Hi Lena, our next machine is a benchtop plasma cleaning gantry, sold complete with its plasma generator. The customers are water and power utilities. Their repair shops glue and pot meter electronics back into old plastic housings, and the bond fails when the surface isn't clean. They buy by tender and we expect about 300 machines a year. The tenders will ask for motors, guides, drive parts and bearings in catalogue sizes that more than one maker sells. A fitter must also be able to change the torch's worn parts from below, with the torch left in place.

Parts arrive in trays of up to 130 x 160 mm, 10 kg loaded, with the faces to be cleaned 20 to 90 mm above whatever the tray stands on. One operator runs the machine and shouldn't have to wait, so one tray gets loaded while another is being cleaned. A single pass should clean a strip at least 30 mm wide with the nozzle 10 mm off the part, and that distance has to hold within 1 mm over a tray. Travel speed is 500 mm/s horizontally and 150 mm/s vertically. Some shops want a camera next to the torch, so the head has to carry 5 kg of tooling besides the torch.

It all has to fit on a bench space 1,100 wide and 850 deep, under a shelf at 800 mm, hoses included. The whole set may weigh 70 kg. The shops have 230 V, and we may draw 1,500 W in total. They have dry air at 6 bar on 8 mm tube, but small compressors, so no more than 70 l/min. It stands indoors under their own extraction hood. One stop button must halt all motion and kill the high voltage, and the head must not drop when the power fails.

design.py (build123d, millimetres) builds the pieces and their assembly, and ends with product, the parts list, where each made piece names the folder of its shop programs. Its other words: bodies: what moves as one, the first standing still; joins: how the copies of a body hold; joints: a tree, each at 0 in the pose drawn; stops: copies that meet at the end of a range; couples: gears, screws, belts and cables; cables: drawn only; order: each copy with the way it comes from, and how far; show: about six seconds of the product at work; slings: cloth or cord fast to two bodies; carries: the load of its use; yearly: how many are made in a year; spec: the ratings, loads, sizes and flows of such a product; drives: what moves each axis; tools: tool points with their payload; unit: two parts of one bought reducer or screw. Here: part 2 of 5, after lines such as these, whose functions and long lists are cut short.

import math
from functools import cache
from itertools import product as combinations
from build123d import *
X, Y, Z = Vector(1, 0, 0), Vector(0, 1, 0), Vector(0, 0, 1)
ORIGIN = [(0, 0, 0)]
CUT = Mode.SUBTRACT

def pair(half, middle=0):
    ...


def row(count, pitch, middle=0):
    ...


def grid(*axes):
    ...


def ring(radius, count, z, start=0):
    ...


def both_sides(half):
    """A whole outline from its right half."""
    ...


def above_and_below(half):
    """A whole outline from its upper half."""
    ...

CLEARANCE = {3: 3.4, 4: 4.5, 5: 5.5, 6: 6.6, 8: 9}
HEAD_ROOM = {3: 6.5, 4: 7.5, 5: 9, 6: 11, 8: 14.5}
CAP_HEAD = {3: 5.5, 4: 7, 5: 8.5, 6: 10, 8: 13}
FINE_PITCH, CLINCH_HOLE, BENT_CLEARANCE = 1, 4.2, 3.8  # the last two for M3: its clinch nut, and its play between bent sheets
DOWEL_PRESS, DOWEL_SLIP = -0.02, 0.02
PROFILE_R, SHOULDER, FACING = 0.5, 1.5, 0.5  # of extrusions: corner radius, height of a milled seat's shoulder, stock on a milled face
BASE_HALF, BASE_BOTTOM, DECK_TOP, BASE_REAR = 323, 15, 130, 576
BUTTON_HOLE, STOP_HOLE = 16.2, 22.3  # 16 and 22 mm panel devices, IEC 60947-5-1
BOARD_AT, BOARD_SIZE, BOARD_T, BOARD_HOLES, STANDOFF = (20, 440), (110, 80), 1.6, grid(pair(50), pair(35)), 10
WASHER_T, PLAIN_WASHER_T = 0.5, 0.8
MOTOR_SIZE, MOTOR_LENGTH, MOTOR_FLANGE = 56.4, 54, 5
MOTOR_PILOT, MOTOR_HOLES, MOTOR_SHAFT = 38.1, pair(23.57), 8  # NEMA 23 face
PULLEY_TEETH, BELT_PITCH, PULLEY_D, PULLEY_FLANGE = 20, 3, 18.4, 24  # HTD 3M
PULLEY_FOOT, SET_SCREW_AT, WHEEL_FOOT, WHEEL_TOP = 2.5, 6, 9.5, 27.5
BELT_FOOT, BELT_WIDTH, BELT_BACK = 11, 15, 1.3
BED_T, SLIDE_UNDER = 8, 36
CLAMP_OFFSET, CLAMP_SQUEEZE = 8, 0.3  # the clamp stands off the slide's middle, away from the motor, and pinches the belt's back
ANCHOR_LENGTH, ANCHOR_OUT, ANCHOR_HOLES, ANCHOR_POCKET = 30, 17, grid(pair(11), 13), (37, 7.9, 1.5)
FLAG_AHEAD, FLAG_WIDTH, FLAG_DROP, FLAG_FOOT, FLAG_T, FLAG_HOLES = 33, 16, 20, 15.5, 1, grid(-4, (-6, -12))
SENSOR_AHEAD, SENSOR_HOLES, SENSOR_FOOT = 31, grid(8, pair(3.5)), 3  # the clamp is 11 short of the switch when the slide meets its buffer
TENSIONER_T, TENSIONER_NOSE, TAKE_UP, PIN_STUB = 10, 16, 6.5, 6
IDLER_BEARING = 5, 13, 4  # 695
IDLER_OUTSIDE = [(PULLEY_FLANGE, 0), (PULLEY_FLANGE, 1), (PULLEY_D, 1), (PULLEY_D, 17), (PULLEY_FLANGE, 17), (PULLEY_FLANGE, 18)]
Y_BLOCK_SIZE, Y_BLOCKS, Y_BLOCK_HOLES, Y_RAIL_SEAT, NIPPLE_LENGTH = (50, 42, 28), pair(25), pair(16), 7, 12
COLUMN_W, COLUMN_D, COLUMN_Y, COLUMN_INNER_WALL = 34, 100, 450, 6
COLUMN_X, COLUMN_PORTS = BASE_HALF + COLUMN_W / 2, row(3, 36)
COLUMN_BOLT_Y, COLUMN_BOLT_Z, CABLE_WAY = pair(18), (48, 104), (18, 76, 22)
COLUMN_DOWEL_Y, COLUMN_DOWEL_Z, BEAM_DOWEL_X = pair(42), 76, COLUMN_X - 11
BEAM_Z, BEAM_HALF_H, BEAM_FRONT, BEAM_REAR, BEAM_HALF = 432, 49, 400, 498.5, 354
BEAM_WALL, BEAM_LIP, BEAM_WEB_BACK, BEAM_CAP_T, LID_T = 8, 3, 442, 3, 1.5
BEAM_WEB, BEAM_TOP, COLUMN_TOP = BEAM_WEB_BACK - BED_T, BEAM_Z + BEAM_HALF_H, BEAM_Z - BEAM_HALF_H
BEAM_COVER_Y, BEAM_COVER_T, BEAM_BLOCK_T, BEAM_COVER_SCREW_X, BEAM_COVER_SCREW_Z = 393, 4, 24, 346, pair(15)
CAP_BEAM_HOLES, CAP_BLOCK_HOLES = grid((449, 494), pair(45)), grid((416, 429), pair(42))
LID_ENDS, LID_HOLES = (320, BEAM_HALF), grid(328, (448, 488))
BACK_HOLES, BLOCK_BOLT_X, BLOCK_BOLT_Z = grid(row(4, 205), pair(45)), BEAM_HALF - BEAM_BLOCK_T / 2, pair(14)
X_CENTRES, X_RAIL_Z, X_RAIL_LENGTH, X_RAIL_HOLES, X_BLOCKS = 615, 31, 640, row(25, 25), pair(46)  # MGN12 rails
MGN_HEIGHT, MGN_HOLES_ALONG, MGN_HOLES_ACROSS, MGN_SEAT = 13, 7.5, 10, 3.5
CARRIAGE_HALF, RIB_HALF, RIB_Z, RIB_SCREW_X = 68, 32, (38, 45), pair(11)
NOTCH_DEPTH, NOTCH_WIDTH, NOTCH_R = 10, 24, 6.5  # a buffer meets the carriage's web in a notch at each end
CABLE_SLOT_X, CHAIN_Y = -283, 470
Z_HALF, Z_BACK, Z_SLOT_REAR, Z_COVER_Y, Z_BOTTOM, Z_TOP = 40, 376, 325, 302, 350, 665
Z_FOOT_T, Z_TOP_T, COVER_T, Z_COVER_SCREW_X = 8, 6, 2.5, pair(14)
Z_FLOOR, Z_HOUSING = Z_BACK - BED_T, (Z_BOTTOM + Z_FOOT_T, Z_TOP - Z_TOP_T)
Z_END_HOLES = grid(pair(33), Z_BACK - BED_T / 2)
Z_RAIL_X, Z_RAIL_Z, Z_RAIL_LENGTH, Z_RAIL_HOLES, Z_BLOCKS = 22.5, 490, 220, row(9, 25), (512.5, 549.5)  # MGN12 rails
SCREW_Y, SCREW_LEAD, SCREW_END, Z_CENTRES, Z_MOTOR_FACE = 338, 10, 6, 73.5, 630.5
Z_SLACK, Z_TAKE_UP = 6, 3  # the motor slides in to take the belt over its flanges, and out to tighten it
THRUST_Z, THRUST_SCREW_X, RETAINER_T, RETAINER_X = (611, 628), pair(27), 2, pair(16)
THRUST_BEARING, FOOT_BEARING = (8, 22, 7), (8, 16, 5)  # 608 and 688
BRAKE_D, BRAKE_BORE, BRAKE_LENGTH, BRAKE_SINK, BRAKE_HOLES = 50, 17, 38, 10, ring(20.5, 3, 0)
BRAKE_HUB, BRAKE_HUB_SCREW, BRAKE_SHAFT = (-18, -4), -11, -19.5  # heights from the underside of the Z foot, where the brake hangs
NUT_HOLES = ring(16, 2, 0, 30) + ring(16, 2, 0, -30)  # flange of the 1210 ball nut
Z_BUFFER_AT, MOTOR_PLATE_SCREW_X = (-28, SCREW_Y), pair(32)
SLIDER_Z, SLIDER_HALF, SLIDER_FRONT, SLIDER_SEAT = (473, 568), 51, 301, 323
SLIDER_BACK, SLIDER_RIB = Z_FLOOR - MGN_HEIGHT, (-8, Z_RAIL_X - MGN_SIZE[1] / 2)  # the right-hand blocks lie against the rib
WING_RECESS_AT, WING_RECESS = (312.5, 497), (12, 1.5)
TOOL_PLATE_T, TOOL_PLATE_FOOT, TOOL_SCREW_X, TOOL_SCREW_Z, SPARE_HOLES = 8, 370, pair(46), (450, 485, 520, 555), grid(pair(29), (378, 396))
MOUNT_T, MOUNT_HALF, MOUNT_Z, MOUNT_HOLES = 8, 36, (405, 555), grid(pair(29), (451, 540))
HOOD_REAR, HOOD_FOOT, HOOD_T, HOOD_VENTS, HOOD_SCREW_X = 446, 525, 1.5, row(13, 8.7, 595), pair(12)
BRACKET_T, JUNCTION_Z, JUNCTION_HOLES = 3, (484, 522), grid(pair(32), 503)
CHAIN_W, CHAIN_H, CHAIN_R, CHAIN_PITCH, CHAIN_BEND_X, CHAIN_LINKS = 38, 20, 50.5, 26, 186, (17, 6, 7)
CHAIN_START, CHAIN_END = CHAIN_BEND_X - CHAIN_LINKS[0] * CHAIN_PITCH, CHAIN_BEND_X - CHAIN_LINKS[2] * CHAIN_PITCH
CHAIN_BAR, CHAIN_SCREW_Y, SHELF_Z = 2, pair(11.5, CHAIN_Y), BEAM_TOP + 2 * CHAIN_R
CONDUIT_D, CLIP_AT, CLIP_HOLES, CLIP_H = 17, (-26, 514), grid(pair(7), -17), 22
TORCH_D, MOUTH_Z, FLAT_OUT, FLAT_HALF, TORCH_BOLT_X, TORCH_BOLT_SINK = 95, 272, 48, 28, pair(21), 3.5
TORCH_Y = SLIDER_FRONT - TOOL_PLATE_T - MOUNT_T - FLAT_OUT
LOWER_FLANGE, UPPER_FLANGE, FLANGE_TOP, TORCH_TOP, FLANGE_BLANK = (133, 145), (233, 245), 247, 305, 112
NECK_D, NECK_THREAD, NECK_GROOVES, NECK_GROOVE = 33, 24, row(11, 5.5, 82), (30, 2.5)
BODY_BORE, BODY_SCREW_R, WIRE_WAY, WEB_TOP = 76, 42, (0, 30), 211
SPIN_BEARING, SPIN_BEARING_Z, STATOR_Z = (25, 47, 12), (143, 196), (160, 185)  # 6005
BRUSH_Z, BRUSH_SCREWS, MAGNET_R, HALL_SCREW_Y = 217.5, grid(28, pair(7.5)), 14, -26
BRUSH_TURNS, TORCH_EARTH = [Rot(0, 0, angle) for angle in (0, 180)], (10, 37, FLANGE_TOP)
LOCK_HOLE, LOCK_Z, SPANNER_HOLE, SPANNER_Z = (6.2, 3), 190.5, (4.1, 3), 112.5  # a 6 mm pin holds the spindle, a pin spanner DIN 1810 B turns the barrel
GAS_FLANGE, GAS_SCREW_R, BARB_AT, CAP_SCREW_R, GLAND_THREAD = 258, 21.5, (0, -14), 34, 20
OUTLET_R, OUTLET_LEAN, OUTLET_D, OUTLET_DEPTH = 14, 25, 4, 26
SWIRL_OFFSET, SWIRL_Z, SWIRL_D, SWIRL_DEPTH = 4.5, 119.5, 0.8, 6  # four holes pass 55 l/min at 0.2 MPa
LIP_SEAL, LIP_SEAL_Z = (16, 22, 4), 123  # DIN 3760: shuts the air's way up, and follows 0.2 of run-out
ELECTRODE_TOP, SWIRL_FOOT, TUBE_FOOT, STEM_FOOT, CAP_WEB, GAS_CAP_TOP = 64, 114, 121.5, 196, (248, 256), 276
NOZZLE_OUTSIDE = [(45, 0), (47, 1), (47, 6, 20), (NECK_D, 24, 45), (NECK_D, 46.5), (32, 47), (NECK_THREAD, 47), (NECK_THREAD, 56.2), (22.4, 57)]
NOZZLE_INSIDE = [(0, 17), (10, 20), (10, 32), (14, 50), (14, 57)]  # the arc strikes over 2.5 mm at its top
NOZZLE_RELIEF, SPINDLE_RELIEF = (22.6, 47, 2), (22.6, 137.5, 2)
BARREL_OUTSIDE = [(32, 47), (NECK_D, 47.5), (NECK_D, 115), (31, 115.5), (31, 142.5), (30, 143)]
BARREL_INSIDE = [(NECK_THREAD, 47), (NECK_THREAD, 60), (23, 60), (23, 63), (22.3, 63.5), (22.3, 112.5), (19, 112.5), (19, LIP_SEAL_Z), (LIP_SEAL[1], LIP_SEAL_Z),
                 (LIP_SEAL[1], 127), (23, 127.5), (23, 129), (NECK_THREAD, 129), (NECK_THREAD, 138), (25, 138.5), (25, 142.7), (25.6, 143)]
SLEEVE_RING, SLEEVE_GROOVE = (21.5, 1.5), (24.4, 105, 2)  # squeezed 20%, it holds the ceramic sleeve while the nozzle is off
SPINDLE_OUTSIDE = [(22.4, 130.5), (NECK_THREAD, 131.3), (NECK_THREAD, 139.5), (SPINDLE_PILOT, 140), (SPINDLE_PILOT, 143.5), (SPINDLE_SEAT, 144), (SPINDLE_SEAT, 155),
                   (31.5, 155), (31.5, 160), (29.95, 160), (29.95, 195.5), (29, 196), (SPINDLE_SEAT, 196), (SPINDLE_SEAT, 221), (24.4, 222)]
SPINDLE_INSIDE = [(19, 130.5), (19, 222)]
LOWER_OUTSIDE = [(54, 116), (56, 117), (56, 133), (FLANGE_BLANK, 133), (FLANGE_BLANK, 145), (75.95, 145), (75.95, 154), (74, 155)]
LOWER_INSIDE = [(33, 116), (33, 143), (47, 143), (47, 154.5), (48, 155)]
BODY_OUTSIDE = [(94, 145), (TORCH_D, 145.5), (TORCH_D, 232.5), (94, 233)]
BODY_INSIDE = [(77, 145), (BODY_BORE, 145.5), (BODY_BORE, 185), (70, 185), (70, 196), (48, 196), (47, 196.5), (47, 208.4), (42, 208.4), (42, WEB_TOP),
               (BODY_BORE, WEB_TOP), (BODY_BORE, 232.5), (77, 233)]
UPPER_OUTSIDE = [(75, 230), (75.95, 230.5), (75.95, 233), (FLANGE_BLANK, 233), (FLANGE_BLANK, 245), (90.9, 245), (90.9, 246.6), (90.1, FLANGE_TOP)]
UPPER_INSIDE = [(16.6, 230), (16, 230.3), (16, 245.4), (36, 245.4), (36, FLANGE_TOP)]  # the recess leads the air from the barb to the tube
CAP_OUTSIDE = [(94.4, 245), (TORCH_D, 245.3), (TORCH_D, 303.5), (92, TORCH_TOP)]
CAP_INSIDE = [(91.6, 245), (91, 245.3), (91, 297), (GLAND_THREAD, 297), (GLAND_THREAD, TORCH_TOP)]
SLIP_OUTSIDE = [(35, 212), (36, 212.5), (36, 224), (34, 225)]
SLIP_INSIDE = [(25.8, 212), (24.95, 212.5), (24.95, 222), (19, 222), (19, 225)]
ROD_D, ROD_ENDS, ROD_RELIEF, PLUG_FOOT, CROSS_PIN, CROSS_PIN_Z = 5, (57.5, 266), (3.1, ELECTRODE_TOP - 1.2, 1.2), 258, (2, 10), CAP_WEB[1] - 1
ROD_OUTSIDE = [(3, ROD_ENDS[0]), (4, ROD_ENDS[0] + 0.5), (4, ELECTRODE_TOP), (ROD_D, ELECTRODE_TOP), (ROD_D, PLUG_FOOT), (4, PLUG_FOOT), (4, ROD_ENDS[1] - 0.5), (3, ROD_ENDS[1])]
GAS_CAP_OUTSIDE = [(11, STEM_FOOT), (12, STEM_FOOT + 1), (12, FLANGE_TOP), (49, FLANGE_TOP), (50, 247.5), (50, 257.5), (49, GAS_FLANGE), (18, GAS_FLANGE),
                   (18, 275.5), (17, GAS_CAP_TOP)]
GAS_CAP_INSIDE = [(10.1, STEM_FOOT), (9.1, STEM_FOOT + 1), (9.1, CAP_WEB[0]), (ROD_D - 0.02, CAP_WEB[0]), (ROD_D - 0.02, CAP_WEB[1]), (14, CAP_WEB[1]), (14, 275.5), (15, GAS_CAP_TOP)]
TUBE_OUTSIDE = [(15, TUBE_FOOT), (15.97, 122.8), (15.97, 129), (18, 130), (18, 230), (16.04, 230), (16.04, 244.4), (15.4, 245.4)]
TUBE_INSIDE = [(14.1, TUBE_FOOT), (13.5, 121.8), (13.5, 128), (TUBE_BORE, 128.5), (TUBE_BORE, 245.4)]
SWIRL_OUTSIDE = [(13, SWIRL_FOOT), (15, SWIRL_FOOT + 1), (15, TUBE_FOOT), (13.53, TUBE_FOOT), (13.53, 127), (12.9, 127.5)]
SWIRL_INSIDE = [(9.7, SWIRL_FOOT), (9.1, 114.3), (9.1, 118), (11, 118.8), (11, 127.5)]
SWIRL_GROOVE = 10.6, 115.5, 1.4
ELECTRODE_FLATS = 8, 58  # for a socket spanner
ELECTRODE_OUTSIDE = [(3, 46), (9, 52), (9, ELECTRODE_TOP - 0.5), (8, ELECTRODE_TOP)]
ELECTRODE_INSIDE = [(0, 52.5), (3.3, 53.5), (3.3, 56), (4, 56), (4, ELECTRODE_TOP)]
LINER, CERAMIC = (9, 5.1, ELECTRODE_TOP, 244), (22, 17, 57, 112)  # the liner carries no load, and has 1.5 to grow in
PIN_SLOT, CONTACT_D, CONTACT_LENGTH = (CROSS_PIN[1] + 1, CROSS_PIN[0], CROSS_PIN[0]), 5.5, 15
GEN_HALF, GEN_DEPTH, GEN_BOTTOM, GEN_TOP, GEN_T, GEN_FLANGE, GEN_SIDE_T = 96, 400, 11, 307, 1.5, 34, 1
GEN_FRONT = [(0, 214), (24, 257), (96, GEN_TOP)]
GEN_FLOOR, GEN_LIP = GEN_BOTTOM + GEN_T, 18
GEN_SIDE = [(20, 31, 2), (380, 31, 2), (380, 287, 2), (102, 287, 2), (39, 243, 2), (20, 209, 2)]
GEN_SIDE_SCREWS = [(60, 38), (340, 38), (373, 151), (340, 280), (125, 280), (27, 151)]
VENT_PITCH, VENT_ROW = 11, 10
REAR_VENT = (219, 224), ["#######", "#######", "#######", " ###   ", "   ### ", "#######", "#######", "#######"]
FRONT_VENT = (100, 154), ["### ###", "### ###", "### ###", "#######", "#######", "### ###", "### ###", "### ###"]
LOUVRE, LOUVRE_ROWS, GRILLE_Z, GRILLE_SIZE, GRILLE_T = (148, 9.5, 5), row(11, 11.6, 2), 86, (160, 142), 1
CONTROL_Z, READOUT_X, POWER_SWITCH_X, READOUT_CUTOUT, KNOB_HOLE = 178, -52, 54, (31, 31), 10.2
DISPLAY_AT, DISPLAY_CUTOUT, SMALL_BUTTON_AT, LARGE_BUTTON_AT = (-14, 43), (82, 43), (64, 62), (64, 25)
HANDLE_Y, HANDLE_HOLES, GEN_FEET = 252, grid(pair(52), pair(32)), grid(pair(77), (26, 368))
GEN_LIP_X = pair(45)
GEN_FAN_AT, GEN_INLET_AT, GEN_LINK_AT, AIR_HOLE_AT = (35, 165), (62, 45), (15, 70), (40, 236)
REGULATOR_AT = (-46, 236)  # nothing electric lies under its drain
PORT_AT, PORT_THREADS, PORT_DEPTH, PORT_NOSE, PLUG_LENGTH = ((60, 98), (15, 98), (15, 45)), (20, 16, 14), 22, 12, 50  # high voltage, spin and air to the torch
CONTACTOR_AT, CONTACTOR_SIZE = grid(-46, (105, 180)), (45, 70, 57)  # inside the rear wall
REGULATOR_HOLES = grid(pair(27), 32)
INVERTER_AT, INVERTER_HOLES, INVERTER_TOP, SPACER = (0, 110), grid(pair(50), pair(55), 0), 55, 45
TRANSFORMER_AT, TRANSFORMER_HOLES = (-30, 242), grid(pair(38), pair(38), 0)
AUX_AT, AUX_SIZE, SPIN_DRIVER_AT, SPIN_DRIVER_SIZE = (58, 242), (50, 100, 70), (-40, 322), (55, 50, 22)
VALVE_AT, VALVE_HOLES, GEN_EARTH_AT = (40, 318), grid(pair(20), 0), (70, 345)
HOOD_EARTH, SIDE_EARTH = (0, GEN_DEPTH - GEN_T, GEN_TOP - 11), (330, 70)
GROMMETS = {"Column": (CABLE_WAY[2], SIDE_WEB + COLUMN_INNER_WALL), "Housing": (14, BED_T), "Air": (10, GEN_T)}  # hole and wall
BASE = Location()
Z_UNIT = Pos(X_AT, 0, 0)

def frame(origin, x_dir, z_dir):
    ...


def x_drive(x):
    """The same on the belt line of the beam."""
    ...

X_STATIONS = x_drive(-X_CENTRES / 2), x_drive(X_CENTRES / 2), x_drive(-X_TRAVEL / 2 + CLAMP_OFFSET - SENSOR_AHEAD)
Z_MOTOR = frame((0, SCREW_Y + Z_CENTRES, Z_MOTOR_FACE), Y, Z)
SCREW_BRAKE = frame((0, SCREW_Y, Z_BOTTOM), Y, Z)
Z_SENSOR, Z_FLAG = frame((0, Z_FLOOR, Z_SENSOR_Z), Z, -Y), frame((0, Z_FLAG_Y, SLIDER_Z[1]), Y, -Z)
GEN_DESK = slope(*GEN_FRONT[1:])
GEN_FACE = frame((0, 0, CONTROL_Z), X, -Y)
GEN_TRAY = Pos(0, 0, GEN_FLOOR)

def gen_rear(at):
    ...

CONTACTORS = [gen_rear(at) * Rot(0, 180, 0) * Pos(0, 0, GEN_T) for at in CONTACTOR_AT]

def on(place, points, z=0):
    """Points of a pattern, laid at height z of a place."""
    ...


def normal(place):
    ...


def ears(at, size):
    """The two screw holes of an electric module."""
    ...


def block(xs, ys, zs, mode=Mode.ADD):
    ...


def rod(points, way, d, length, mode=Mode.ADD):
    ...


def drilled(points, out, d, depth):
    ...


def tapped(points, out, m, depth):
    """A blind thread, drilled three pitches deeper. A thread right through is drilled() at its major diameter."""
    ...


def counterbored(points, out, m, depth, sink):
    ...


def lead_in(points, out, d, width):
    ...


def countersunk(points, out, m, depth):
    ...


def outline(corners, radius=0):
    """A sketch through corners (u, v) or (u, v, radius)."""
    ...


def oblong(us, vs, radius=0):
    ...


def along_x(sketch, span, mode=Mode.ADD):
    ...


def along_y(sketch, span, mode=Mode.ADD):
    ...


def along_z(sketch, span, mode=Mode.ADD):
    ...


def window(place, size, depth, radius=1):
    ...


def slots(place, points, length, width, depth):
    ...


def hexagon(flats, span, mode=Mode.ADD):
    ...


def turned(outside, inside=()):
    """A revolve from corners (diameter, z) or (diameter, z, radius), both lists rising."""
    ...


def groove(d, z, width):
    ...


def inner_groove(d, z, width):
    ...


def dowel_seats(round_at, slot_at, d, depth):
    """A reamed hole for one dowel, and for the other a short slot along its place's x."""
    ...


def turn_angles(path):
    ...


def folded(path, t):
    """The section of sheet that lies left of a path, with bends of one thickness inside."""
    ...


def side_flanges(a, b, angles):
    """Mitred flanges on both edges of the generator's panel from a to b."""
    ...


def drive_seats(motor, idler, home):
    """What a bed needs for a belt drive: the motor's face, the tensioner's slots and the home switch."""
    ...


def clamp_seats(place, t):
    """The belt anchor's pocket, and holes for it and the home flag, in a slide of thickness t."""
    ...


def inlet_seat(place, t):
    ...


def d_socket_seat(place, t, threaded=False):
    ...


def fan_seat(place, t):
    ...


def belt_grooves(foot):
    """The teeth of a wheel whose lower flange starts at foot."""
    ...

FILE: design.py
def beam_section():
    lip, wall = BEAM_HALF_H - BEAM_LIP, BEAM_HALF_H - BEAM_WALL
    return outline(above_and_below([(BEAM_WEB_BACK, wall, 2), (BEAM_REAR, wall), (BEAM_REAR, BEAM_HALF_H), (BEAM_FRONT, BEAM_HALF_H), (BEAM_FRONT, lip), (BEAM_WEB, lip),
                                    (BEAM_WEB, X_RAIL_Z + 9, 0), (BEAM_WEB - 1.5, X_RAIL_Z + 9), (BEAM_WEB - 1.5, X_RAIL_Z - 6), (BEAM_WEB, X_RAIL_Z - 6, 0)]), PROFILE_R)


BEAM_BOLTS = [(x, COLUMN_Y + y) for x, y in grid(pair(COLUMN_X), COLUMN_PORTS[1:])]
BEAM_FRONT_BOLTS = grid(pair(COLUMN_X), COLUMN_Y + COLUMN_PORTS[0])
CHAIN_FIXED_SCREWS = grid(CHAIN_START + CHAIN_PITCH / 2, CHAIN_SCREW_Y)
CHAIN_MOVING_SCREWS = grid(CHAIN_END + CHAIN_PITCH / 2, CHAIN_SCREW_Y)


def make_beam():
    with BuildPart() as beam:
        along_x(beam_section(), pair(BEAM_HALF))
        block(pair(BEAM_HALF), (BEAM_WEB - 2, BEAM_WEB), pair(X_RAIL_Z + 6), CUT)  # rail seats with their shoulders
        for side in (-1, 1):
            block(pair(BEAM_BLOCK_T + 2, side * BEAM_HALF), (BEAM_WEB - 2, BEAM_WEB), pair(X_RAIL_Z + 10), CUT)
            tapped([(side * BEAM_HALF, *p) for p in CAP_BEAM_HOLES], X * side, 3, 6)
        drilled(grid(X_RAIL_HOLES[::2], BEAM_WEB, pair(X_RAIL_Z)), -Y, 3, BED_T)
        drive_seats(*X_STATIONS)
        drilled(grid(pair(BLOCK_BOLT_X), BEAM_WEB, BLOCK_BOLT_Z), -Y, CLEARANCE[5], BED_T)
        drilled(on(BASE, BEAM_BOLTS + BEAM_FRONT_BOLTS, -BEAM_HALF_H), -Z, CLEARANCE[6], BEAM_WALL)
        dowel_seats(*(Pos(x, COLUMN_Y, BEAM_WALL - BEAM_HALF_H) for x in pair(BEAM_DOWEL_X)), 4, BEAM_WALL)
        drilled(on(BASE, BEAM_BOLTS + BEAM_FRONT_BOLTS, BEAM_HALF_H), Z, 10.5, BEAM_WALL)
        drilled([(side * x, y, BEAM_HALF_H) for side in (-1, 1) for x, y in LID_HOLES] + on(BASE, CHAIN_FIXED_SCREWS, BEAM_HALF_H), Z, 3, BEAM_WALL)
        tapped([(x, BEAM_REAR, z) for x, z in BACK_HOLES], Y, 3, 6)
        window(Pos(-COLUMN_X - 4, COLUMN_Y + CABLE_WAY[0], BEAM_WALL - BEAM_HALF_H), (14, 23), BEAM_WALL, 3.5)
        window(Pos(CABLE_SLOT_X, CHAIN_Y, BEAM_HALF_H), (44, 26), BEAM_WALL, 8)
    return beam.part


def make_beam_end_block():
    lip, face = BEAM_HALF_H - BEAM_LIP - 0.3, BEAM_COVER_Y + BEAM_COVER_T
    notch = COLUMN_Y + COLUMN_PORTS[0]
    with BuildPart() as end:
        along_x(outline(above_and_below([(BEAM_WEB, lip), (BEAM_FRONT, lip), (BEAM_FRONT, 33, 4), (face, 29)]), 1), (-BEAM_BLOCK_T, 0))
        tapped([(0, *p) for p in CAP_BLOCK_HOLES], X, 3, 6)
        tapped(grid(BEAM_COVER_SCREW_X - BEAM_HALF, face, BEAM_COVER_SCREW_Z), -Y, 4, 9)
        tapped([(-BEAM_BLOCK_T, BEAM_FRONT + 3, 0)], -X, 4, 6)
        tapped(grid(BLOCK_BOLT_X - BEAM_HALF, BEAM_WEB, BLOCK_BOLT_Z), Y, 5, 10)  # these bolts lead a crash into the web
        for side in (-1, 1):  # room for the head of the column's front bolt
            along_x(oblong(pair(8, notch), pair(8, side * lip), 4), (-BEAM_BLOCK_T, COLUMN_X - BEAM_HALF + 5.2), CUT)
    return end.part


def make_left_beam_cap():
    with BuildPart() as cap:
        along_x(oblong((BEAM_FRONT, BEAM_REAR + LID_T), pair(BEAM_HALF_H), 1), (0, BEAM_CAP_T))
        drilled([(0, *p) for p in CAP_BEAM_HOLES + CAP_BLOCK_HOLES], -X, CLEARANCE[3], BEAM_CAP_T)
    return cap.part


def make_right_beam_cap():
    plain = make_left_beam_cap()
    with BuildPart() as cap:
        add(plain)
        drilled([(0, BEAM_WEB_BACK + TENSIONER_T / 2, 0)], -X, CLEARANCE[4], BEAM_CAP_T)  # for the belt's tension screw
    return cap.part


def beam_cover_section():
    return outline(above_and_below([(BEAM_COVER_Y + BEAM_COVER_T, 30), (BEAM_FRONT - 1.2, 32.5), (BEAM_FRONT - 1.2, 37), (BEAM_COVER_Y + 4.5, 37), (BEAM_COVER_Y, 31.5, 4)]), PROFILE_R)


def make_beam_cover():
    with BuildPart() as cover:
        along_x(beam_cover_section(), pair(BEAM_HALF + BEAM_CAP_T))
        drilled(grid(pair(BEAM_COVER_SCREW_X), BEAM_COVER_Y, BEAM_COVER_SCREW_Z), -Y, CLEARANCE[4], BEAM_COVER_T)
    return cover.part


def make_beam_back():
    with BuildPart() as back:
        along_y(oblong(pair(BEAM_HALF - 0.3), pair(BEAM_HALF_H - 0.3), 1), (0, LID_T))
        drilled([(x, 0, z) for x, z in BACK_HOLES], -Y, CLEARANCE[3], LID_T)
        slots(frame((-X_CENTRES / 2, 0, 0), X, -Y), grid(0, row(6, 9)), 50, 4, LID_T)
    return back.part


def make_beam_lid():
    with BuildPart() as lid:
        along_z(oblong(LID_ENDS, (BEAM_FRONT + 2, BEAM_REAR), 2), pair(LID_T / 2))
        drilled(on(BASE, LID_HOLES, LID_T / 2), Z, CLEARANCE[3], LID_T)
    return lid.part


X_BLOCK_SCREWS = [p for x, z in grid(X_BLOCKS, pair(X_RAIL_Z)) for p in grid(pair(MGN_HOLES_ALONG, x), pair(MGN_HOLES_ACROSS, z))]
RIB_MIDDLE = sum(RIB_Z) / 2


def make_x_carriage():
    feet, under = BEAM_WEB - MGN_HEIGHT, BEAM_WEB_BACK - SLIDE_UNDER
    with BuildPart() as carriage:
        block(pair(CARRIAGE_HALF), (BEAM_FRONT, feet), pair(RIB_Z[1]))
        block(pair(CARRIAGE_HALF), (under, feet), pair(ANCHOR_OUT + 0.5), CUT)
        for side in (-1, 1):
            block(pair(RIB_HALF), (Z_BACK, BEAM_FRONT), (side * RIB_Z[0], side * RIB_Z[1]))
            along_y(oblong(pair(NOTCH_DEPTH, side * CARRIAGE_HALF), pair(NOTCH_WIDTH / 2), NOTCH_R), (BEAM_FRONT, under), CUT)
        counterbored([(x, BEAM_FRONT, z) for x, z in X_BLOCK_SCREWS], -Y, 3, feet - BEAM_FRONT, 4)
        tapped(grid(RIB_SCREW_X, Z_BACK, pair(RIB_MIDDLE)), -Y, 4, 10)
        drilled(grid(0, Z_BACK, pair(RIB_MIDDLE)), -Y, 4 + DOWEL_PRESS, 8)
        clamp_seats(x_drive(CLAMP_OFFSET), under - BEAM_FRONT)
    return carriage.part


# ---- Z unit
def z_housing_section():
    wall, pad = Z_HALF - 3, Z_FLOOR - 1.5
    grooves = [corner for y in (352, 346) for corner in ((Z_HALF, y + 1, 0), (Z_HALF - 0.8, y, 0), (Z_HALF, y - 1, 0))]
    return outline(both_sides([(Z_HALF, Z_BACK, 1), *grooves, (Z_HALF, Z_SLOT_REAR), (wall, Z_SLOT_REAR), (wall, Z_FLOOR), (Z_RAIL_X + 9, Z_FLOOR, 0),
                               (Z_RAIL_X + 9, pad), (Z_RAIL_X - 6, pad), (Z_RAIL_X - 6, Z_FLOOR, 0)]), PROFILE_R)


THRUST_MIDDLE, MOTOR_PLATE_MIDDLE = sum(THRUST_Z) / 2, Z_MOTOR_FACE + BED_T / 2


def make_z_housing():
    with BuildPart() as housing:
        along_z(z_housing_section(), Z_HOUSING)
        block(pair(Z_RAIL_X + 6), (Z_FLOOR - 2, Z_FLOOR), Z_HOUSING, CUT)  # rail seats with their shoulders
        block(pair(Z_RAIL_X + 10), (Z_FLOOR - 2, Z_FLOOR), (THRUST_Z[0] - 5, Z_TOP), CUT)
        drilled([(x, Z_FLOOR, Z_RAIL_Z + z) for x, z in grid(pair(Z_RAIL_X), Z_RAIL_HOLES[::2])], -Y, 3, BED_T)
        drilled(grid(RIB_SCREW_X, Z_FLOOR, pair(RIB_MIDDLE, BEAM_Z)) + grid(THRUST_SCREW_X, Z_FLOOR, THRUST_MIDDLE)
                + grid(MOTOR_PLATE_SCREW_X, Z_FLOOR, MOTOR_PLATE_MIDDLE), -Y, CLEARANCE[4], BED_T)
        drilled(grid(0, Z_FLOOR, pair(RIB_MIDDLE, BEAM_Z)), -Y, 4 + DOWEL_SLIP, BED_T)
        drilled([(0, Z_FLOOR, JUNCTION_HOLES[0][1])], -Y, GROMMETS["Housing"][0], BED_T)
        drilled(on(Z_SENSOR, SENSOR_HOLES), -Y, 3, BED_T)
        tapped([(x, Z_BACK, z) for x, z in JUNCTION_HOLES], Y, 3, 4.5)
        along_y(oblong(pair(15), (Z_MOTOR_FACE + BED_T, Z_TOP + 10), 4), (Z_FLOOR, Z_BACK), CUT)  # the belt's way
        for z, out in zip(Z_HOUSING, (-Z, Z)):
            tapped(on(BASE, Z_END_HOLES, z), out, 4, 10)
    return housing.part


def z_end_outline(rear):
    inner = Z_COVER_Y + COVER_T
    return outline(both_sides([(20, inner, 0), (Z_HALF, inner + 4.2), (Z_HALF, rear, 3 if rear > Z_BACK else 1)]), 1)


def make_z_foot():
    with BuildPart() as foot:
        along_z(z_end_outline(Z_BACK), (-Z_FOOT_T, 0))
        drilled([(0, SCREW_Y, 0)], Z, FOOT_BEARING[1], 6)  # the floating bearing
        drilled([(0, SCREW_Y, 0)], Z, SCREW_END + 2, Z_FOOT_T)  # the screw's way down to its brake
        drilled(on(SCREW_BRAKE, BRAKE_HOLES, -Z_BOTTOM), Z, 3, Z_FOOT_T)
        lead_in([(0, SCREW_Y, 0)], Z, FOOT_BEARING[1], 0.5)
        drilled(on(BASE, Z_END_HOLES), Z, CLEARANCE[4], Z_FOOT_T)
        drilled([(*Z_BUFFER_AT, 0)], Z, 4, Z_FOOT_T)
        tapped(grid(Z_COVER_SCREW_X, Z_COVER_Y + COVER_T, -Z_FOOT_T / 2), -Y, 3, 7)
    return foot.part


def make_z_top():
    with BuildPart() as top:
        along_z(z_end_outline(HOOD_REAR), (-Z_TOP_T, 0))
        countersunk(on(BASE, Z_END_HOLES), Z, 4, Z_TOP_T)
        tapped(grid(Z_COVER_SCREW_X, Z_COVER_Y + COVER_T, -Z_TOP_T / 2), -Y, 3, 7)
    return top.part


def z_cover_section():
    inner = Z_COVER_Y + COVER_T
    return outline(both_sides([(20.3, Z_COVER_Y, 20), (Z_HALF, Z_COVER_Y + 4), (Z_HALF, inner + 3.8), (20.3, inner, 0)]), PROFILE_R)


Z_COVER_FOOT_SCREWS, Z_COVER_SCREWS = (grid(Z_COVER_SCREW_X, Z_COVER_Y, z) for z in (Z_BOTTOM + Z_FOOT_T / 2, Z_TOP - Z_TOP_T / 2))


def make_z_cover():
    with BuildPart() as cover:
        along_z(z_cover_section(), (Z_BOTTOM, Z_TOP))
        drilled(Z_COVER_SCREWS, -Y, CLEARANCE[3], COVER_T)
        countersunk(Z_COVER_FOOT_SCREWS, -Y, 3, COVER_T)  # the tool plate passes over these
    return cover.part


def slider_section():
    wing, arm, front = Z_SLOT_REAR - 1, Z_HALF + 1, SLIDER_FRONT - FACING
    return outline(both_sides([(26, SLIDER_SEAT, 2), (26, 310), (arm, 310), (arm, front), (SLIDER_HALF, front), (SLIDER_HALF, wing, 2),
                               (36, wing), (36, SLIDER_BACK + SHOULDER)]), PROFILE_R)


Z_BLOCK_SCREWS = [p for x, z in grid(pair(Z_RAIL_X), Z_BLOCKS) for p in grid(pair(MGN_HOLES_ACROSS, x), SLIDER_SEAT, pair(MGN_HOLES_ALONG, z))]


def make_slider():
    foot = [(0, SCREW_Y, SLIDER_Z[0])]
    with BuildPart() as slider:
        along_z(slider_section(), SLIDER_Z)
        block(pair(SLIDER_HALF + 1), (SLIDER_FRONT - 1, SLIDER_FRONT), SLIDER_Z, CUT)  # milled lands of the tool plate
        for side, edge in zip((-1, 1), SLIDER_RIB):
            block((edge, side * SLIDER_HALF), (SLIDER_BACK, Z_FLOOR), SLIDER_Z, CUT)  # milled seats of the blocks
            drilled([(side * SLIDER_HALF, *WING_RECESS_AT)], X * side, *WING_RECESS)
        drilled(foot, -Z, 14, SLIDER_Z[1] - SLIDER_Z[0])
        drilled(foot, -Z, 24.2, 29)  # seat of the ball nut
        lead_in(foot, -Z, 24.2, 0.5)
        tapped(on(Pos(*foot[0]), NUT_HOLES), -Z, 4, 8)
        drilled(Z_BLOCK_SCREWS, -Y, CLEARANCE[3], 40)
        drilled([p for p in Z_BLOCK_SCREWS if abs(p[0]) > Z_RAIL_X], Y, HEAD_ROOM[3], 20)
        tapped(grid(TOOL_SCREW_X, SLIDER_FRONT, TOOL_SCREW_Z[1:]), -Y, 4, 10)
        tapped(on(Z_FLAG, FLAG_HOLES), Z, 3, 7)
    return slider.part


def make_thrust_block():
    top = [(0, SCREW_Y, THRUST_Z[1])]
    with BuildPart() as thrust:
        along_z(oblong(pair(36), (320, Z_FLOOR), 2), THRUST_Z)
        drilled(top, Z, 18, THRUST_Z[1] - THRUST_Z[0])
        drilled(top, Z, THRUST_BEARING[1], 2 * THRUST_BEARING[2])
        lead_in(top, Z, THRUST_BEARING[1], 0.5)
        tapped(grid(RETAINER_X, SCREW_Y, THRUST_Z[1]), Z, 3, 7)
        tapped([(*Z_BUFFER_AT, THRUST_Z[0])], -Z, 4, 6)
        tapped(grid(THRUST_SCREW_X, Z_FLOOR, THRUST_MIDDLE), Y, 4, 10)
    return thrust.part


def make_retainer():
    with BuildPart() as retainer:
        along_x(folded([(-17, 30), (-17, 0), (14, 0)], RETAINER_T), pair(27))  # its upstand guards the pulley
        drilled(ORIGIN, -Z, 18, RETAINER_T)
        drilled(grid(RETAINER_X, 0, 0), -Z, CLEARANCE[3], RETAINER_T)
    return retainer.part


def make_motor_plate():
    rear, shift, middle = HOOD_REAR - HOOD_T, Z_SLACK + Z_TAKE_UP, Z_MOTOR * Pos((Z_TAKE_UP - Z_SLACK) / 2, 0, BED_T)
    with BuildPart() as plate:
        along_z(oblong(pair(Z_HALF - HOOD_T - 0.3), (Z_BACK, rear), 2), (Z_MOTOR_FACE, Z_MOTOR_FACE + BED_T))
        slots(middle, [(0, 0)], shift + MOTOR_PILOT + 0.1, MOTOR_PILOT + 0.1, BED_T)
        slots(middle, grid(MOTOR_HOLES, MOTOR_HOLES), shift + CLEARANCE[4], CLEARANCE[4], BED_T)
        tapped(grid(MOTOR_PLATE_SCREW_X, Z_BACK, MOTOR_PLATE_MIDDLE), -Y, 4, 10)
        tapped(grid(HOOD_SCREW_X, rear, MOTOR_PLATE_MIDDLE), Y, 4, 10)
    return plate.part


def make_motor_hood():
    with BuildPart() as hood:
        along_z(folded(both_sides([(Z_HALF, Z_BACK + 0.3), (Z_HALF, HOOD_REAR)]), HOOD_T), (HOOD_FOOT, Z_HOUSING[1] - 0.3))
        slots(frame((Z_HALF, 407, 0), Y, X), grid(0, HOOD_VENTS), 34, 3.5, 2 * Z_HALF)
        drilled(grid(HOOD_SCREW_X, HOOD_REAR, MOTOR_PLATE_MIDDLE), Y, CLEARANCE[4], HOOD_T)
    return hood.part


def make_chain_bracket():
    under = SHELF_Z - BRACKET_T
    with BuildPart() as bracket:
        along_x(folded([(HOOD_REAR, MOTOR_PLATE_MIDDLE + 8), (HOOD_REAR, under), (503, under)], BRACKET_T), pair(Z_HALF))
        drilled(grid(HOOD_SCREW_X, HOOD_REAR, MOTOR_PLATE_MIDDLE), -Y, CLEARANCE[4], BRACKET_T)
        drilled(on(Z_UNIT.inverse(), CHAIN_MOVING_SCREWS, SHELF_Z) + on(Pos(*CLIP_AT), CLIP_HOLES, SHELF_Z), Z, 3, BRACKET_T)
        window(Pos(-4, CHAIN_Y, SHELF_Z), (30, 22), BRACKET_T, 5)
    return bracket.part


def make_tool_plate():
    face = SLIDER_FRONT - TOOL_PLATE_T
    with BuildPart() as plate:
        along_y(oblong(pair(SLIDER_HALF), (TOOL_PLATE_FOOT, SLIDER_Z[1]), 1), (face, SLIDER_FRONT))
        counterbored(grid(TOOL_SCREW_X, face, TOOL_SCREW_Z), -Y, 4, TOOL_PLATE_T, 4)
        drilled([(x, face, z) for x, z in MOUNT_HOLES + SPARE_HOLES], -Y, 5, TOOL_PLATE_T)
    return plate.part


TORCH_BOLT_Z = sum(LOWER_FLANGE) / 2, sum(UPPER_FLANGE) / 2


def make_torch_mount():
    face = TORCH_Y + FLAT_OUT
    with BuildPart() as mount:
        along_y(outline(both_sides([(MOUNT_HALF, MOUNT_Z[0], 2), (MOUNT_HALF, MOUNT_Z[1], 10)])), (face, face + MOUNT_T))
        counterbored([(x, face, z) for x, z in MOUNT_HOLES], -Y, 5, MOUNT_T, 3.5)
        drilled([(x, face, MOUTH_Z + z) for x, z in grid(TORCH_BOLT_X, TORCH_BOLT_Z)], -Y, 5, MOUNT_T)
    return mount.part


# ---- Torch
def mounting_flats(span):
    """Trims a flange to a band with a flat in front and behind, and bores it for the two mounting bolts."""
    with BuildSketch() as waste:
        Circle(FLAT_OUT + 0.3)
        RectangleRounded(2 * FLAT_HALF, 2 * FLAT_OUT, 1)
        Rectangle(FLANGE_BLANK, 2 * FLAT_OUT, mode=Mode.INTERSECT)
        fillet([v for v in waste.vertices() if abs(abs(v.X) - FLAT_HALF) < 1e-3 and abs(v.Y) < FLAT_OUT - 2], 7)
    along_z(waste.sketch, (0, TORCH_TOP), Mode.INTERSECT)
    counterbored(grid(TORCH_BOLT_X, -FLAT_OUT, sum(span) / 2), -Y, 5, 2 * FLAT_OUT, TORCH_BOLT_SINK)


def make_lower_flange():
    with BuildPart() as flange:
        turned(LOWER_OUTSIDE, LOWER_INSIDE)
        mounting_flats(LOWER_FLANGE)
        counterbored(ring(BODY_SCREW_R, 4, LOWER_FLANGE[0], 45), -Z, 3, 12, 3)
    return flange.part


def make_upper_flange():
    under = UPPER_OUTSIDE[0][1]
    with BuildPart() as flange:
        turned(UPPER_OUTSIDE, UPPER_INSIDE)
        mounting_flats(UPPER_FLANGE)
        drilled(ring(BODY_SCREW_R, 4, FLANGE_TOP, 45), Z, CLEARANCE[3], FLANGE_TOP - UPPER_FLANGE[0])
        drilled([(*WIRE_WAY, FLANGE_TOP)], Z, 9, FLANGE_TOP - under)
        tapped(ring(GAS_SCREW_R, 4, FLANGE_TOP, 45), Z, 3, 10)
        tapped([*ring(CAP_SCREW_R, 2, FLANGE_TOP), TORCH_EARTH], Z, 4, 8)
        tapped([(0, HALL_SCREW_Y, under)], -Z, 3, 6)
    return flange.part


def make_torch_body():
    with BuildPart() as body:
        turned(BODY_OUTSIDE, BODY_INSIDE)
        tapped(ring(BODY_SCREW_R, 4, LOWER_FLANGE[1], 45), -Z, 3, 8)
        tapped(ring(BODY_SCREW_R, 4, UPPER_FLANGE[0], 45), Z, 3, 8)
        tapped([p for turn in BRUSH_TURNS for p in on(turn, BRUSH_SCREWS, WEB_TOP)], Z, 3, 8)
        drilled([(TORCH_D / 2, 0, LOCK_Z)], X, LOCK_HOLE[0], TORCH_D / 2)
        drilled([(*WIRE_WAY, WEB_TOP)], Z, 9, WEB_TOP - SPIN_BEARING_Z[1])
    return body.part


def make_torch_cap():
    with BuildPart() as cap:
        turned(CAP_OUTSIDE, CAP_INSIDE)
        counterbored(ring(CAP_SCREW_R, 2, TORCH_TOP), Z, 4, 8, 4.5)
    return cap.part


def make_spindle():
    with BuildPart() as spindle:
        turned(SPINDLE_OUTSIDE, SPINDLE_INSIDE)
        groove(*SPINDLE_RELIEF)
        for out in (X, -X):  # two, for balance
            drilled([out * 15 + Z * LOCK_Z], out, *LOCK_HOLE)
    return spindle.part


def make_barrel():
    with BuildPart() as barrel:
        turned(BARREL_OUTSIDE, BARREL_INSIDE)
        for z in NECK_GROOVES:
            groove(NECK_GROOVE[0], z - NECK_GROOVE[1], NECK_GROOVE[1])
        inner_groove(*SLEEVE_GROOVE)
        for out in (X, -X):
            drilled([out * NECK_D / 2 + Z * SPANNER_Z], out, *SPANNER_HOLE)
    return barrel.part


OUTLET = Pos(OUTLET_R, 0, 0) * Rot(0, -OUTLET_LEAN, 0)

def make_nozzle():
    with BuildPart() as nozzle:
        turned(NOZZLE_OUTSIDE, NOZZLE_INSIDE)
        groove(*NOZZLE_RELIEF)
        rod(on(OUTLET, ORIGIN, -2), normal(OUTLET), OUTLET_D, OUTLET_DEPTH + 2, CUT)  # the slanted outlet sweeps a ring
    return nozzle.part


def make_slip_ring():
    with BuildPart() as slip:
        turned(SLIP_OUTSIDE, SLIP_INSIDE)
        drilled(ring(MAGNET_R, 3, SLIP_OUTSIDE[-1][1]), Z, 4.1, 2)
    return slip.part


def make_brush_holder():
    with BuildPart() as holder:
        along_z(oblong((19.5, 36), pair(11), 2), (WEB_TOP, WEB_TOP + 13))
        drilled([(36, 0, BRUSH_Z)], X, 5, 17)
        drilled([(36, 0, BRUSH_Z)], X, 6, 8)
        drilled(on(BASE, BRUSH_SCREWS, WEB_TOP), -Z, CLEARANCE[3], 13)
    return holder.part


BRUSH_SPRING = {"wire": 0.35, "outer": 4.5, "active_coils": 6, "free_length": 10, "fitted_length": 5}


def make_brush_spring():
    with BuildPart() as spring:
        rod(ORIGIN, Z, BRUSH_SPRING["outer"], BRUSH_SPRING["fitted_length"])
        drilled(ORIGIN, -Z, BRUSH_SPRING["outer"] - 2 * BRUSH_SPRING["wire"], BRUSH_SPRING["fitted_length"])
    return spring.part


def sleeve(d, bore, foot, top):
    with BuildPart() as tube:
        turned([(d, foot), (d, top)], [(bore, foot), (bore, top)])
    return tube.part


def make_gas_tube():
    with BuildPart() as tube:
        turned(TUBE_OUTSIDE, TUBE_INSIDE)
    return tube.part


def make_conductor_rod():
    with BuildPart() as conductor:
        turned(ROD_OUTSIDE)  # the electrode tightens on its shoulder; its top is a 4 mm plug pin
        groove(*ROD_RELIEF)
        drilled([(ROD_D / 2, 0, CROSS_PIN_Z)], X, CROSS_PIN[0] + DOWEL_PRESS, ROD_D)
    return conductor.part


def make_liner():
    return sleeve(*LINER)


def make_gas_cap():
    with BuildPart() as cap:
        turned(GAS_CAP_OUTSIDE, GAS_CAP_INSIDE)
        drilled(ring(GAS_SCREW_R, 4, GAS_FLANGE, 45), Z, CLEARANCE[3], GAS_FLANGE - FLANGE_TOP)
        tapped([(*BARB_AT, GAS_FLANGE)], Z, 5, 9)
        slots(Pos(0, 0, CAP_WEB[1]), [(0, 0)], *PIN_SLOT)  # keys the rod by its cross pin
    return cap.part


SWIRL_HOLES = [Rot(0, 0, angle) * frame((SWIRL_OFFSET, -SWIRL_DEPTH, SWIRL_Z), X, Y) for angle in range(0, 360, 90)]


def make_swirl_ring():
    with BuildPart() as swirl:
        turned(SWIRL_OUTSIDE, SWIRL_INSIDE)
        inner_groove(*SWIRL_GROOVE)
        for hole in SWIRL_HOLES:
            rod(on(hole, ORIGIN, -1), normal(hole), SWIRL_D, SWIRL_DEPTH + 1, CUT)
    return swirl.part


def make_electrode():
    flats, top = ELECTRODE_FLATS
    with BuildSketch() as waste:
        Circle(flats)
        RegularPolygon(flats / 2, 6, major_radius=False, mode=CUT)
    with BuildPart() as electrode:
        turned(ELECTRODE_OUTSIDE, ELECTRODE_INSIDE)
        along_z(waste.sketch, (0, top), CUT)
    return electrode.part


# ---- Generator
GEN_SIDE_HOLES = [(side * GEN_HALF, *p) for side in (-1, 1) for p in GEN_SIDE_SCREWS]
GEN_FRONT_LIP_SCREWS, GEN_REAR_LIP_SCREWS = grid(GEN_LIP_X, 11, GEN_BOTTOM), grid(pair(75), GEN_DEPTH, GEN_TOP - 11)
GEN_MODULE_SCREWS = ears(AUX_AT, AUX_SIZE) + on(Pos(*VALVE_AT), VALVE_HOLES)
SPIN_DRIVER_SCREWS = ears(SPIN_DRIVER_AT, SPIN_DRIVER_SIZE)
CONTACTOR_SCREWS = [p for place in CONTACTORS for p in on(place, ears((0, 0), CONTACTOR_SIZE))]
SQUARE = math.pi / 2


def side_threads():
    drilled([p for p in GEN_SIDE_HOLES if p[0] > 0], X, CLINCH_HOLE, 2 * GEN_HALF)


def make_generator_chassis():
    path = [(0, GEN_BOTTOM), (GEN_DEPTH, GEN_BOTTOM), (GEN_DEPTH, GEN_TOP)]
    with BuildPart() as chassis:
        along_x(folded(path, GEN_T), pair(GEN_HALF - 2 * GEN_T))
        for a, b in zip(path, path[1:]):
            side_flanges(a, b, (SQUARE, SQUARE))
        side_threads()
        drilled(GEN_FRONT_LIP_SCREWS, -Z, BENT_CLEARANCE, GEN_T)
        drilled(GEN_REAR_LIP_SCREWS, Y, BENT_CLEARANCE, GEN_T)
        drilled(on(GEN_TRAY, GEN_FEET + GEN_MODULE_SCREWS + SPIN_DRIVER_SCREWS), Z, CLINCH_HOLE, GEN_T)
        drilled(on(GEN_TRAY * Pos(*INVERTER_AT), INVERTER_HOLES) + on(GEN_TRAY * Pos(*TRANSFORMER_AT), TRANSFORMER_HOLES), Z, CLEARANCE[4], GEN_T)
        drilled(on(GEN_TRAY, [GEN_EARTH_AT]), Z, 4, GEN_T)
        fan_seat(gen_rear(GEN_FAN_AT), GEN_T)
        inlet_seat(gen_rear(GEN_INLET_AT), GEN_T)
        d_socket_seat(gen_rear(GEN_LINK_AT), GEN_T)
        for at, m in zip(PORT_AT, PORT_THREADS):
            drilled(on(gen_rear(at), ORIGIN), Y, m + 0.4, GEN_T)
        drilled(CONTACTOR_SCREWS, -Y, CLINCH_HOLE, GEN_T)
        drilled(on(gen_rear(AIR_HOLE_AT), ORIGIN), Y, GROMMETS["Air"][0], GEN_T)
        drilled(on(gen_rear(REGULATOR_AT), REGULATOR_HOLES), Y, CLINCH_HOLE, GEN_T)
    return chassis.part


def make_generator_hood():
    rear = GEN_DEPTH - GEN_T
    path = [(rear, GEN_TOP - GEN_LIP), (rear, GEN_TOP), *GEN_FRONT[::-1], (0, GEN_FLOOR), (GEN_LIP, GEN_FLOOR)]
    angles = turn_angles(path)
    with BuildPart() as hood:
        along_x(folded(path, GEN_T), pair(GEN_HALF - 2 * GEN_T))
        for k in range(1, len(path) - 2):
            side_flanges(path[k], path[k + 1], angles[k - 1:k + 1])
        side_threads()
        drilled(GEN_FRONT_LIP_SCREWS, -Z, CLINCH_HOLE, 2 * GEN_T)
        drilled(GEN_REAR_LIP_SCREWS, Y, CLINCH_HOLE, 2 * GEN_T)
        drilled([HOOD_EARTH], Y, 4, GEN_T)
        drilled(on(Pos(0, HANDLE_Y), HANDLE_HOLES, GEN_TOP), Z, CLINCH_HOLE, GEN_T)
        window(frame((0, 0, GRILLE_Z), X, -Y), (140, 126), GEN_T)
        window(GEN_FACE * Pos(READOUT_X, 0), READOUT_CUTOUT, GEN_T)
        drilled(on(GEN_FACE, ORIGIN), -Y, KNOB_HOLE, GEN_T)
        drilled(on(GEN_FACE, [(POWER_SWITCH_X, 0)]), -Y, STOP_HOLE, GEN_T)
        window(GEN_DESK * Pos(*DISPLAY_AT), DISPLAY_CUTOUT, 2 * GEN_T)
        drilled(on(GEN_DESK, [SMALL_BUTTON_AT]), normal(GEN_DESK), BUTTON_HOLE, 2 * GEN_T)
        drilled(on(GEN_DESK, [LARGE_BUTTON_AT]), normal(GEN_DESK), STOP_HOLE, 2 * GEN_T)
    return hood.part


def make_generator_side():
    vents = [(y + k * VENT_PITCH, z - line * VENT_ROW) for (y, z), field in (REAR_VENT, FRONT_VENT)
             for line, marks in enumerate(field) for k, mark in enumerate(marks) if mark == "#"]
    with BuildPart() as side:
        along_z(outline(GEN_SIDE), (-GEN_SIDE_T, 0))
        drilled(on(BASE, GEN_SIDE_SCREWS), Z, BENT_CLEARANCE, GEN_SIDE_T)
        drilled(on(BASE, [SIDE_EARTH]), Z, 4, GEN_SIDE_T)
        slots(BASE, vents, 8.5, 3, GEN_SIDE_T)
    return side.part


def make_grille():
    length, width, height = LOUVRE
    with BuildPart() as louvre:
        along_x(outline([(-width / 2, 0), (width / 2, 0), (-width / 2, height)]), pair(length / 2))
        along_y(outline(both_sides([(length / 2, 0), (length / 2 - height, height)])), pair(width / 2), Mode.INTERSECT)
    with BuildPart() as grille:
        block(pair(GRILLE_SIZE[0] / 2), pair(GRILLE_SIZE[1] / 2), (0, GRILLE_T))
        with Locations(*grid(0, LOUVRE_ROWS, GRILLE_T)):
            add(louvre.part)
        with Locations(*grid(0, LOUVRE_ROWS, 0)):
            add(louvre.part, mode=CUT)
    return grille.part


def circuit_board():
    with BuildPart() as board:
        block(pair(BOARD_SIZE[0] / 2), pair(BOARD_SIZE[1] / 2), (0, BOARD_T))
        drilled(on(BASE, BOARD_HOLES), -Z, 3.2, BOARD_T)
    return board.part


def make_interface_board():
    return circuit_board()


def make_control_board():
    return circuit_board()


# ---- Bought: fasteners and bearings
STANDARDS = {"Cap screw": "ISO4762", "Button screw": "ISO7380", "Countersunk screw": "ISO10642", "Set screw": "ISO4026"}


def screw_sizes(name):
    kind, size = name.rsplit(" M", 1)
    return kind, *map(int, size.split("x"))


@cache
def make_screw(name):
    kind, m, length = screw_sizes(name)
    head = {"Cap screw": [(m, 0), (CAP_HEAD[m], 0), (CAP_HEAD[m], 0.9 * m), (0.9 * CAP_HEAD[m], m)],
            "Button screw": [(m, 0), (1.9 * m, 0), (1.75 * m, 0.22 * m), (0.8 * m, 0.55 * m)],
            "Countersunk screw": [(m, -0.62 * m), (2.24 * m, 0)],
            "Set screw": [(m, 0)]}[kind]
    top = head[-1][1]
    with BuildPart() as screw:
        turned([(0.8 * m, -length), (m, 0.1 * m - length), *head])
        hexagon({"Cap screw": 0.8, "Set screw": 0.5}.get(kind, 0.62) * m, (top - 0.4 * m, top), CUT)
    return screw.part


def make_nut(m, flats, height):
    with BuildPart() as nut:
        hexagon(flats, (0, height))
        drilled(ORIGIN, -Z, m, height)
    return nut.part


def make_clinch_nut():
    with BuildPart() as nut:
        turned([(CLINCH_HOLE, -0.9), (CLINCH_HOLE, 0), (6.3, 0), (6.3, 1.5)], [(3, -0.9), (3, 1.5)])
    return nut.part


def make_insert_nut():
    with BuildPart() as nut:
        hexagon(7, (0, 3.2))
        turned([(6.6, 3.2), (6.6, 4.5), (5.6, 5)])
        drilled(ORIGIN, -Z, 4, 5)
    return nut.part


def make_locknut():
    with BuildPart() as nut:
        rod(ORIGIN, Z, 11.5, 0.8)
        hexagon(12, (0.8, 4.5))
        drilled(ORIGIN, -Z, 8, 4.5)
    return nut.part


def make_pin(d, length):
    with BuildPart() as pin:
        turned([(0.85 * d, 0), (d, 0.075 * d), (d, length - 0.075 * d), (0.85 * d, length)])
    return pin.part


INNER_RING = {IDLER_BEARING: 7.6, THRUST_BEARING: 12.5, FOOT_BEARING: 10.6, SPIN_BEARING: 32}


def race(d, width):
    return [(d, 0), (d, width / 2 - 1), (d + 0.7, width / 2), (d, width / 2 + 1), (d, width)]


def make_inner_ring(bearing):
    bore, _, width = bearing
    with BuildPart() as inner:
        turned(race(INNER_RING[bearing], width), [(bore, 0), (bore, width)])
    return inner.part


def make_outer_ring(bearing):
    _, d, width = bearing
    inside = race(INNER_RING[bearing] + 0.06, width)
    with BuildPart() as outer:
        turned([(d, 0), (d, width)], [(inside[0][0] + 0.5, 0), *inside[1:-1], (inside[0][0] + 0.5, width)])
    return outer.part


def make_e_clip():
    with BuildPart() as clip:
        turned([(9, 0), (9, 0.7)], [(4, 0), (4, 0.7)])
        block((0, 5), pair(1.7), (0, 1), CUT)
    return clip.part


def make_toothed_washer():
    with BuildPart() as washer:
        turned([(8, 0), (8, WASHER_T)], [(4.3, 0), (4.3, WASHER_T)])
        with PolarLocations(4, 8):
            Box(2, 1, 2 * WASHER_T, mode=CUT)
    return washer.part


def make_o_ring(bore, cord):
    with BuildPart() as seal:
        Torus((bore + cord) / 2, cord / 2)
    return seal.part


def make_lip_seal():
    shaft, d, width = LIP_SEAL
    with BuildPart() as seal:  # its lip faces the arc chamber
        turned([(d + 0.1, 0), (d + 0.1, width)], [(d - 1.6, 0), (d - 1.6, 3), (shaft + 2.4, 3), (shaft + 1.6, 0.6), (shaft - 0.2, 1), (shaft + 1, width)])
    return seal.part


def make_jack_post():
    with BuildPart() as post:
        hexagon(4.75, (0, 5))
        rod(ORIGIN, -Z, 3, 6)
        drilled([(0, 0, 5)], Z, 2.85, 4)  # 4-40 UNC, for the plug's screw
    return post.part


def make_spacer():
    with BuildPart() as spacer:
        hexagon(5.5, (0, SPACER))
        rod(ORIGIN, -Z, 3, 5)
        drilled([(0, 0, SPACER)], Z, 3, 8)
    return spacer.part


def make_buffer(d, height):
    with BuildPart() as buffer:
        turned([(4, -4.5), (4, 0), (d, 0), (d, height - 1), (d - 2, height)])
    return buffer.part


def make_foot():
    with BuildPart() as foot:
        turned([(26, 0), (30, 3), (30, BASE_BOTTOM), (8, BASE_BOTTOM), (8, BASE_BOTTOM + 14)])
    return foot.part


def make_generator_foot():
    with BuildPart() as foot:
        turned([(19, 0), (22, 2), (23, GEN_BOTTOM)], [(8, 0), (8, 6), (3.4, 6), (3.4, GEN_BOTTOM)])
    return foot.part


# ---- Bought: guides and drives
def make_rail(length, holes, width, height, m, seat):
    with BuildPart() as rail:
        side = width / 2
        along_x(outline(both_sides([(side - 0.4, 0), (side, 0.4), (side, height - 4), (side - 1, height - 3), (side, height - 2), (side, height)])), pair(length / 2))
        counterbored(grid(holes, 0, height), Z, m, height, height - seat)
    return rail.part


def make_guide_block(size, under, rail, holes, m, depth):
    (length, width, height), side, top = size, rail[0] / 2 + 0.03, rail[1]
    with BuildPart() as runner:
        along_x(outline(both_sides([(side, top + 0.3), (side, top - 2), (side - 1, top - 3), (side, top - 4), (side, under), (width / 2, under), (width / 2, height, 0.5)])), pair(length / 2))
        drilled(on(BASE, holes, height), Z, m, depth)
    return runner.part


MGN_HOLES, EG_HOLES = grid(pair(MGN_HOLES_ALONG), pair(MGN_HOLES_ACROSS)), grid(0, Y_BLOCK_HOLES)


def make_y_guide_block():
    plain = make_guide_block(Y_BLOCK_SIZE, 6, (20, 15.5), EG_HOLES, 5, 7)
    port = [(Y_BLOCK_SIZE[0] / 2, 0, Y_BLOCK_SIZE[2] - 6)]
    with BuildPart() as runner:
        add(plain)
        rod(port, X, 8, 4)
        rod(port, X, 6, NIPPLE_LENGTH)
    return runner.part


def make_stepper():
    half = MOTOR_SIZE / 2
    with BuildPart() as motor:
        along_z(oblong(pair(half), pair(half), 3), (-MOTOR_LENGTH, 0))
        for x, y in grid(pair(half), pair(half)):
            along_z(oblong(pair(9.5, x), pair(9.5, y), 4), (-MOTOR_LENGTH, -MOTOR_FLANGE), CUT)
        rod(ORIGIN, Z, MOTOR_PILOT, 1.6)
        drilled(grid(MOTOR_HOLES, MOTOR_HOLES, 0), Z, 5, MOTOR_FLANGE)
        drilled([(0, 0, 2)], Z, MOTOR_SHAFT + 0.06, MOTOR_LENGTH)
        drilled([(0, 0, -10)], Z, 26.4, 34)
    return motor.part


def make_stepper_rotor():
    with BuildPart() as rotor:
        turned([(MOTOR_SHAFT, -51), (MOTOR_SHAFT, -43.9), (26, -43.9), (26, -10.1), (MOTOR_SHAFT, -10.1), (MOTOR_SHAFT, 20.5), (7, 21)])
        block((3.5, 5), pair(4), (3, 21), CUT)
    return rotor.part


def make_pulley(bore):
    with BuildPart() as pulley:
        turned([(16, PULLEY_FOOT), (16, WHEEL_FOOT), *((d, z + WHEEL_FOOT) for d, z in IDLER_OUTSIDE)], [(bore + 0.02, PULLEY_FOOT), (bore + 0.02, WHEEL_TOP)])
        belt_grooves(WHEEL_FOOT)
        rod([(0, 0, SET_SCREW_AT)], X, 4, 9, CUT)
    return pulley.part


def make_belt(centres):
    with BuildPart() as belt:
        with BuildSketch(Plane((-centres / 2, 0, BELT_FOOT))):
            SlotCenterToCenter(centres, PULLEY_D + 2 * BELT_BACK)
            SlotCenterToCenter(centres, PULLEY_D, mode=CUT)
        extrude(amount=BELT_WIDTH)
    return belt.part


def make_screw_brake():
    with BuildPart() as brake:  # closed below, against dust
        turned([(BRAKE_D, -BRAKE_LENGTH), (BRAKE_D, 0)], [(0, BRAKE_SHAFT - 2.5), (BRAKE_BORE, BRAKE_SHAFT - 2.5), (BRAKE_BORE, 0)])
        counterbored(on(BASE, BRAKE_HOLES, -BRAKE_LENGTH), -Z, 3, BRAKE_LENGTH, BRAKE_SINK)
    return brake.part


def make_brake_hub():
    foot, top = BRAKE_HUB
    with BuildPart() as hub:
        turned([(16, foot), (16, top)], [(SCREW_END + 0.02, foot), (SCREW_END + 0.02, top)])
        rod([(0, 0, BRAKE_HUB_SCREW)], X, 4, 9, CUT)
    return hub.part


def make_ball_screw():
    with BuildPart() as screw:
        turned([(SCREW_END - 1, Z_BOTTOM + BRAKE_SHAFT), (SCREW_END, Z_BOTTOM + BRAKE_SHAFT + 0.5), (SCREW_END, Z_HOUSING[0] - 5.5),
                (7, Z_HOUSING[0] - 5.5), (8, Z_HOUSING[0] - 5), (8, Z_HOUSING[0]), (10, Z_HOUSING[0]), (12, Z_HOUSING[0] + 2), (12, THRUST_Z[0] + 3),
                (8, THRUST_Z[0] + 3), (8, Z_MOTOR_FACE + PULLEY_FOOT), (SCREW_END, Z_MOTOR_FACE + PULLEY_FOOT), (SCREW_END, 656), (SCREW_END - 1, 656.5)])
        block(pair(4), (SCREW_END / 2 - 0.5, 5), (Z_MOTOR_FACE + 3, Z_TOP), CUT)
        block(pair(4), (SCREW_END / 2 - 0.5, 5), (Z_BOTTOM + BRAKE_SHAFT - 1, Z_BOTTOM - 3), CUT)
    return screw.part


def make_ball_nut():
    with BuildPart() as nut:
        turned([(40, -10), (40, 0), (24, 0), (24, 27.5), (23, 28)], [(12.06, -10), (12.06, 28)])
        block(pair(20), pair(15), (-10, 28), Mode.INTERSECT)
        drilled(NUT_HOLES, Z, CLEARANCE[4], 10)
    return nut.part
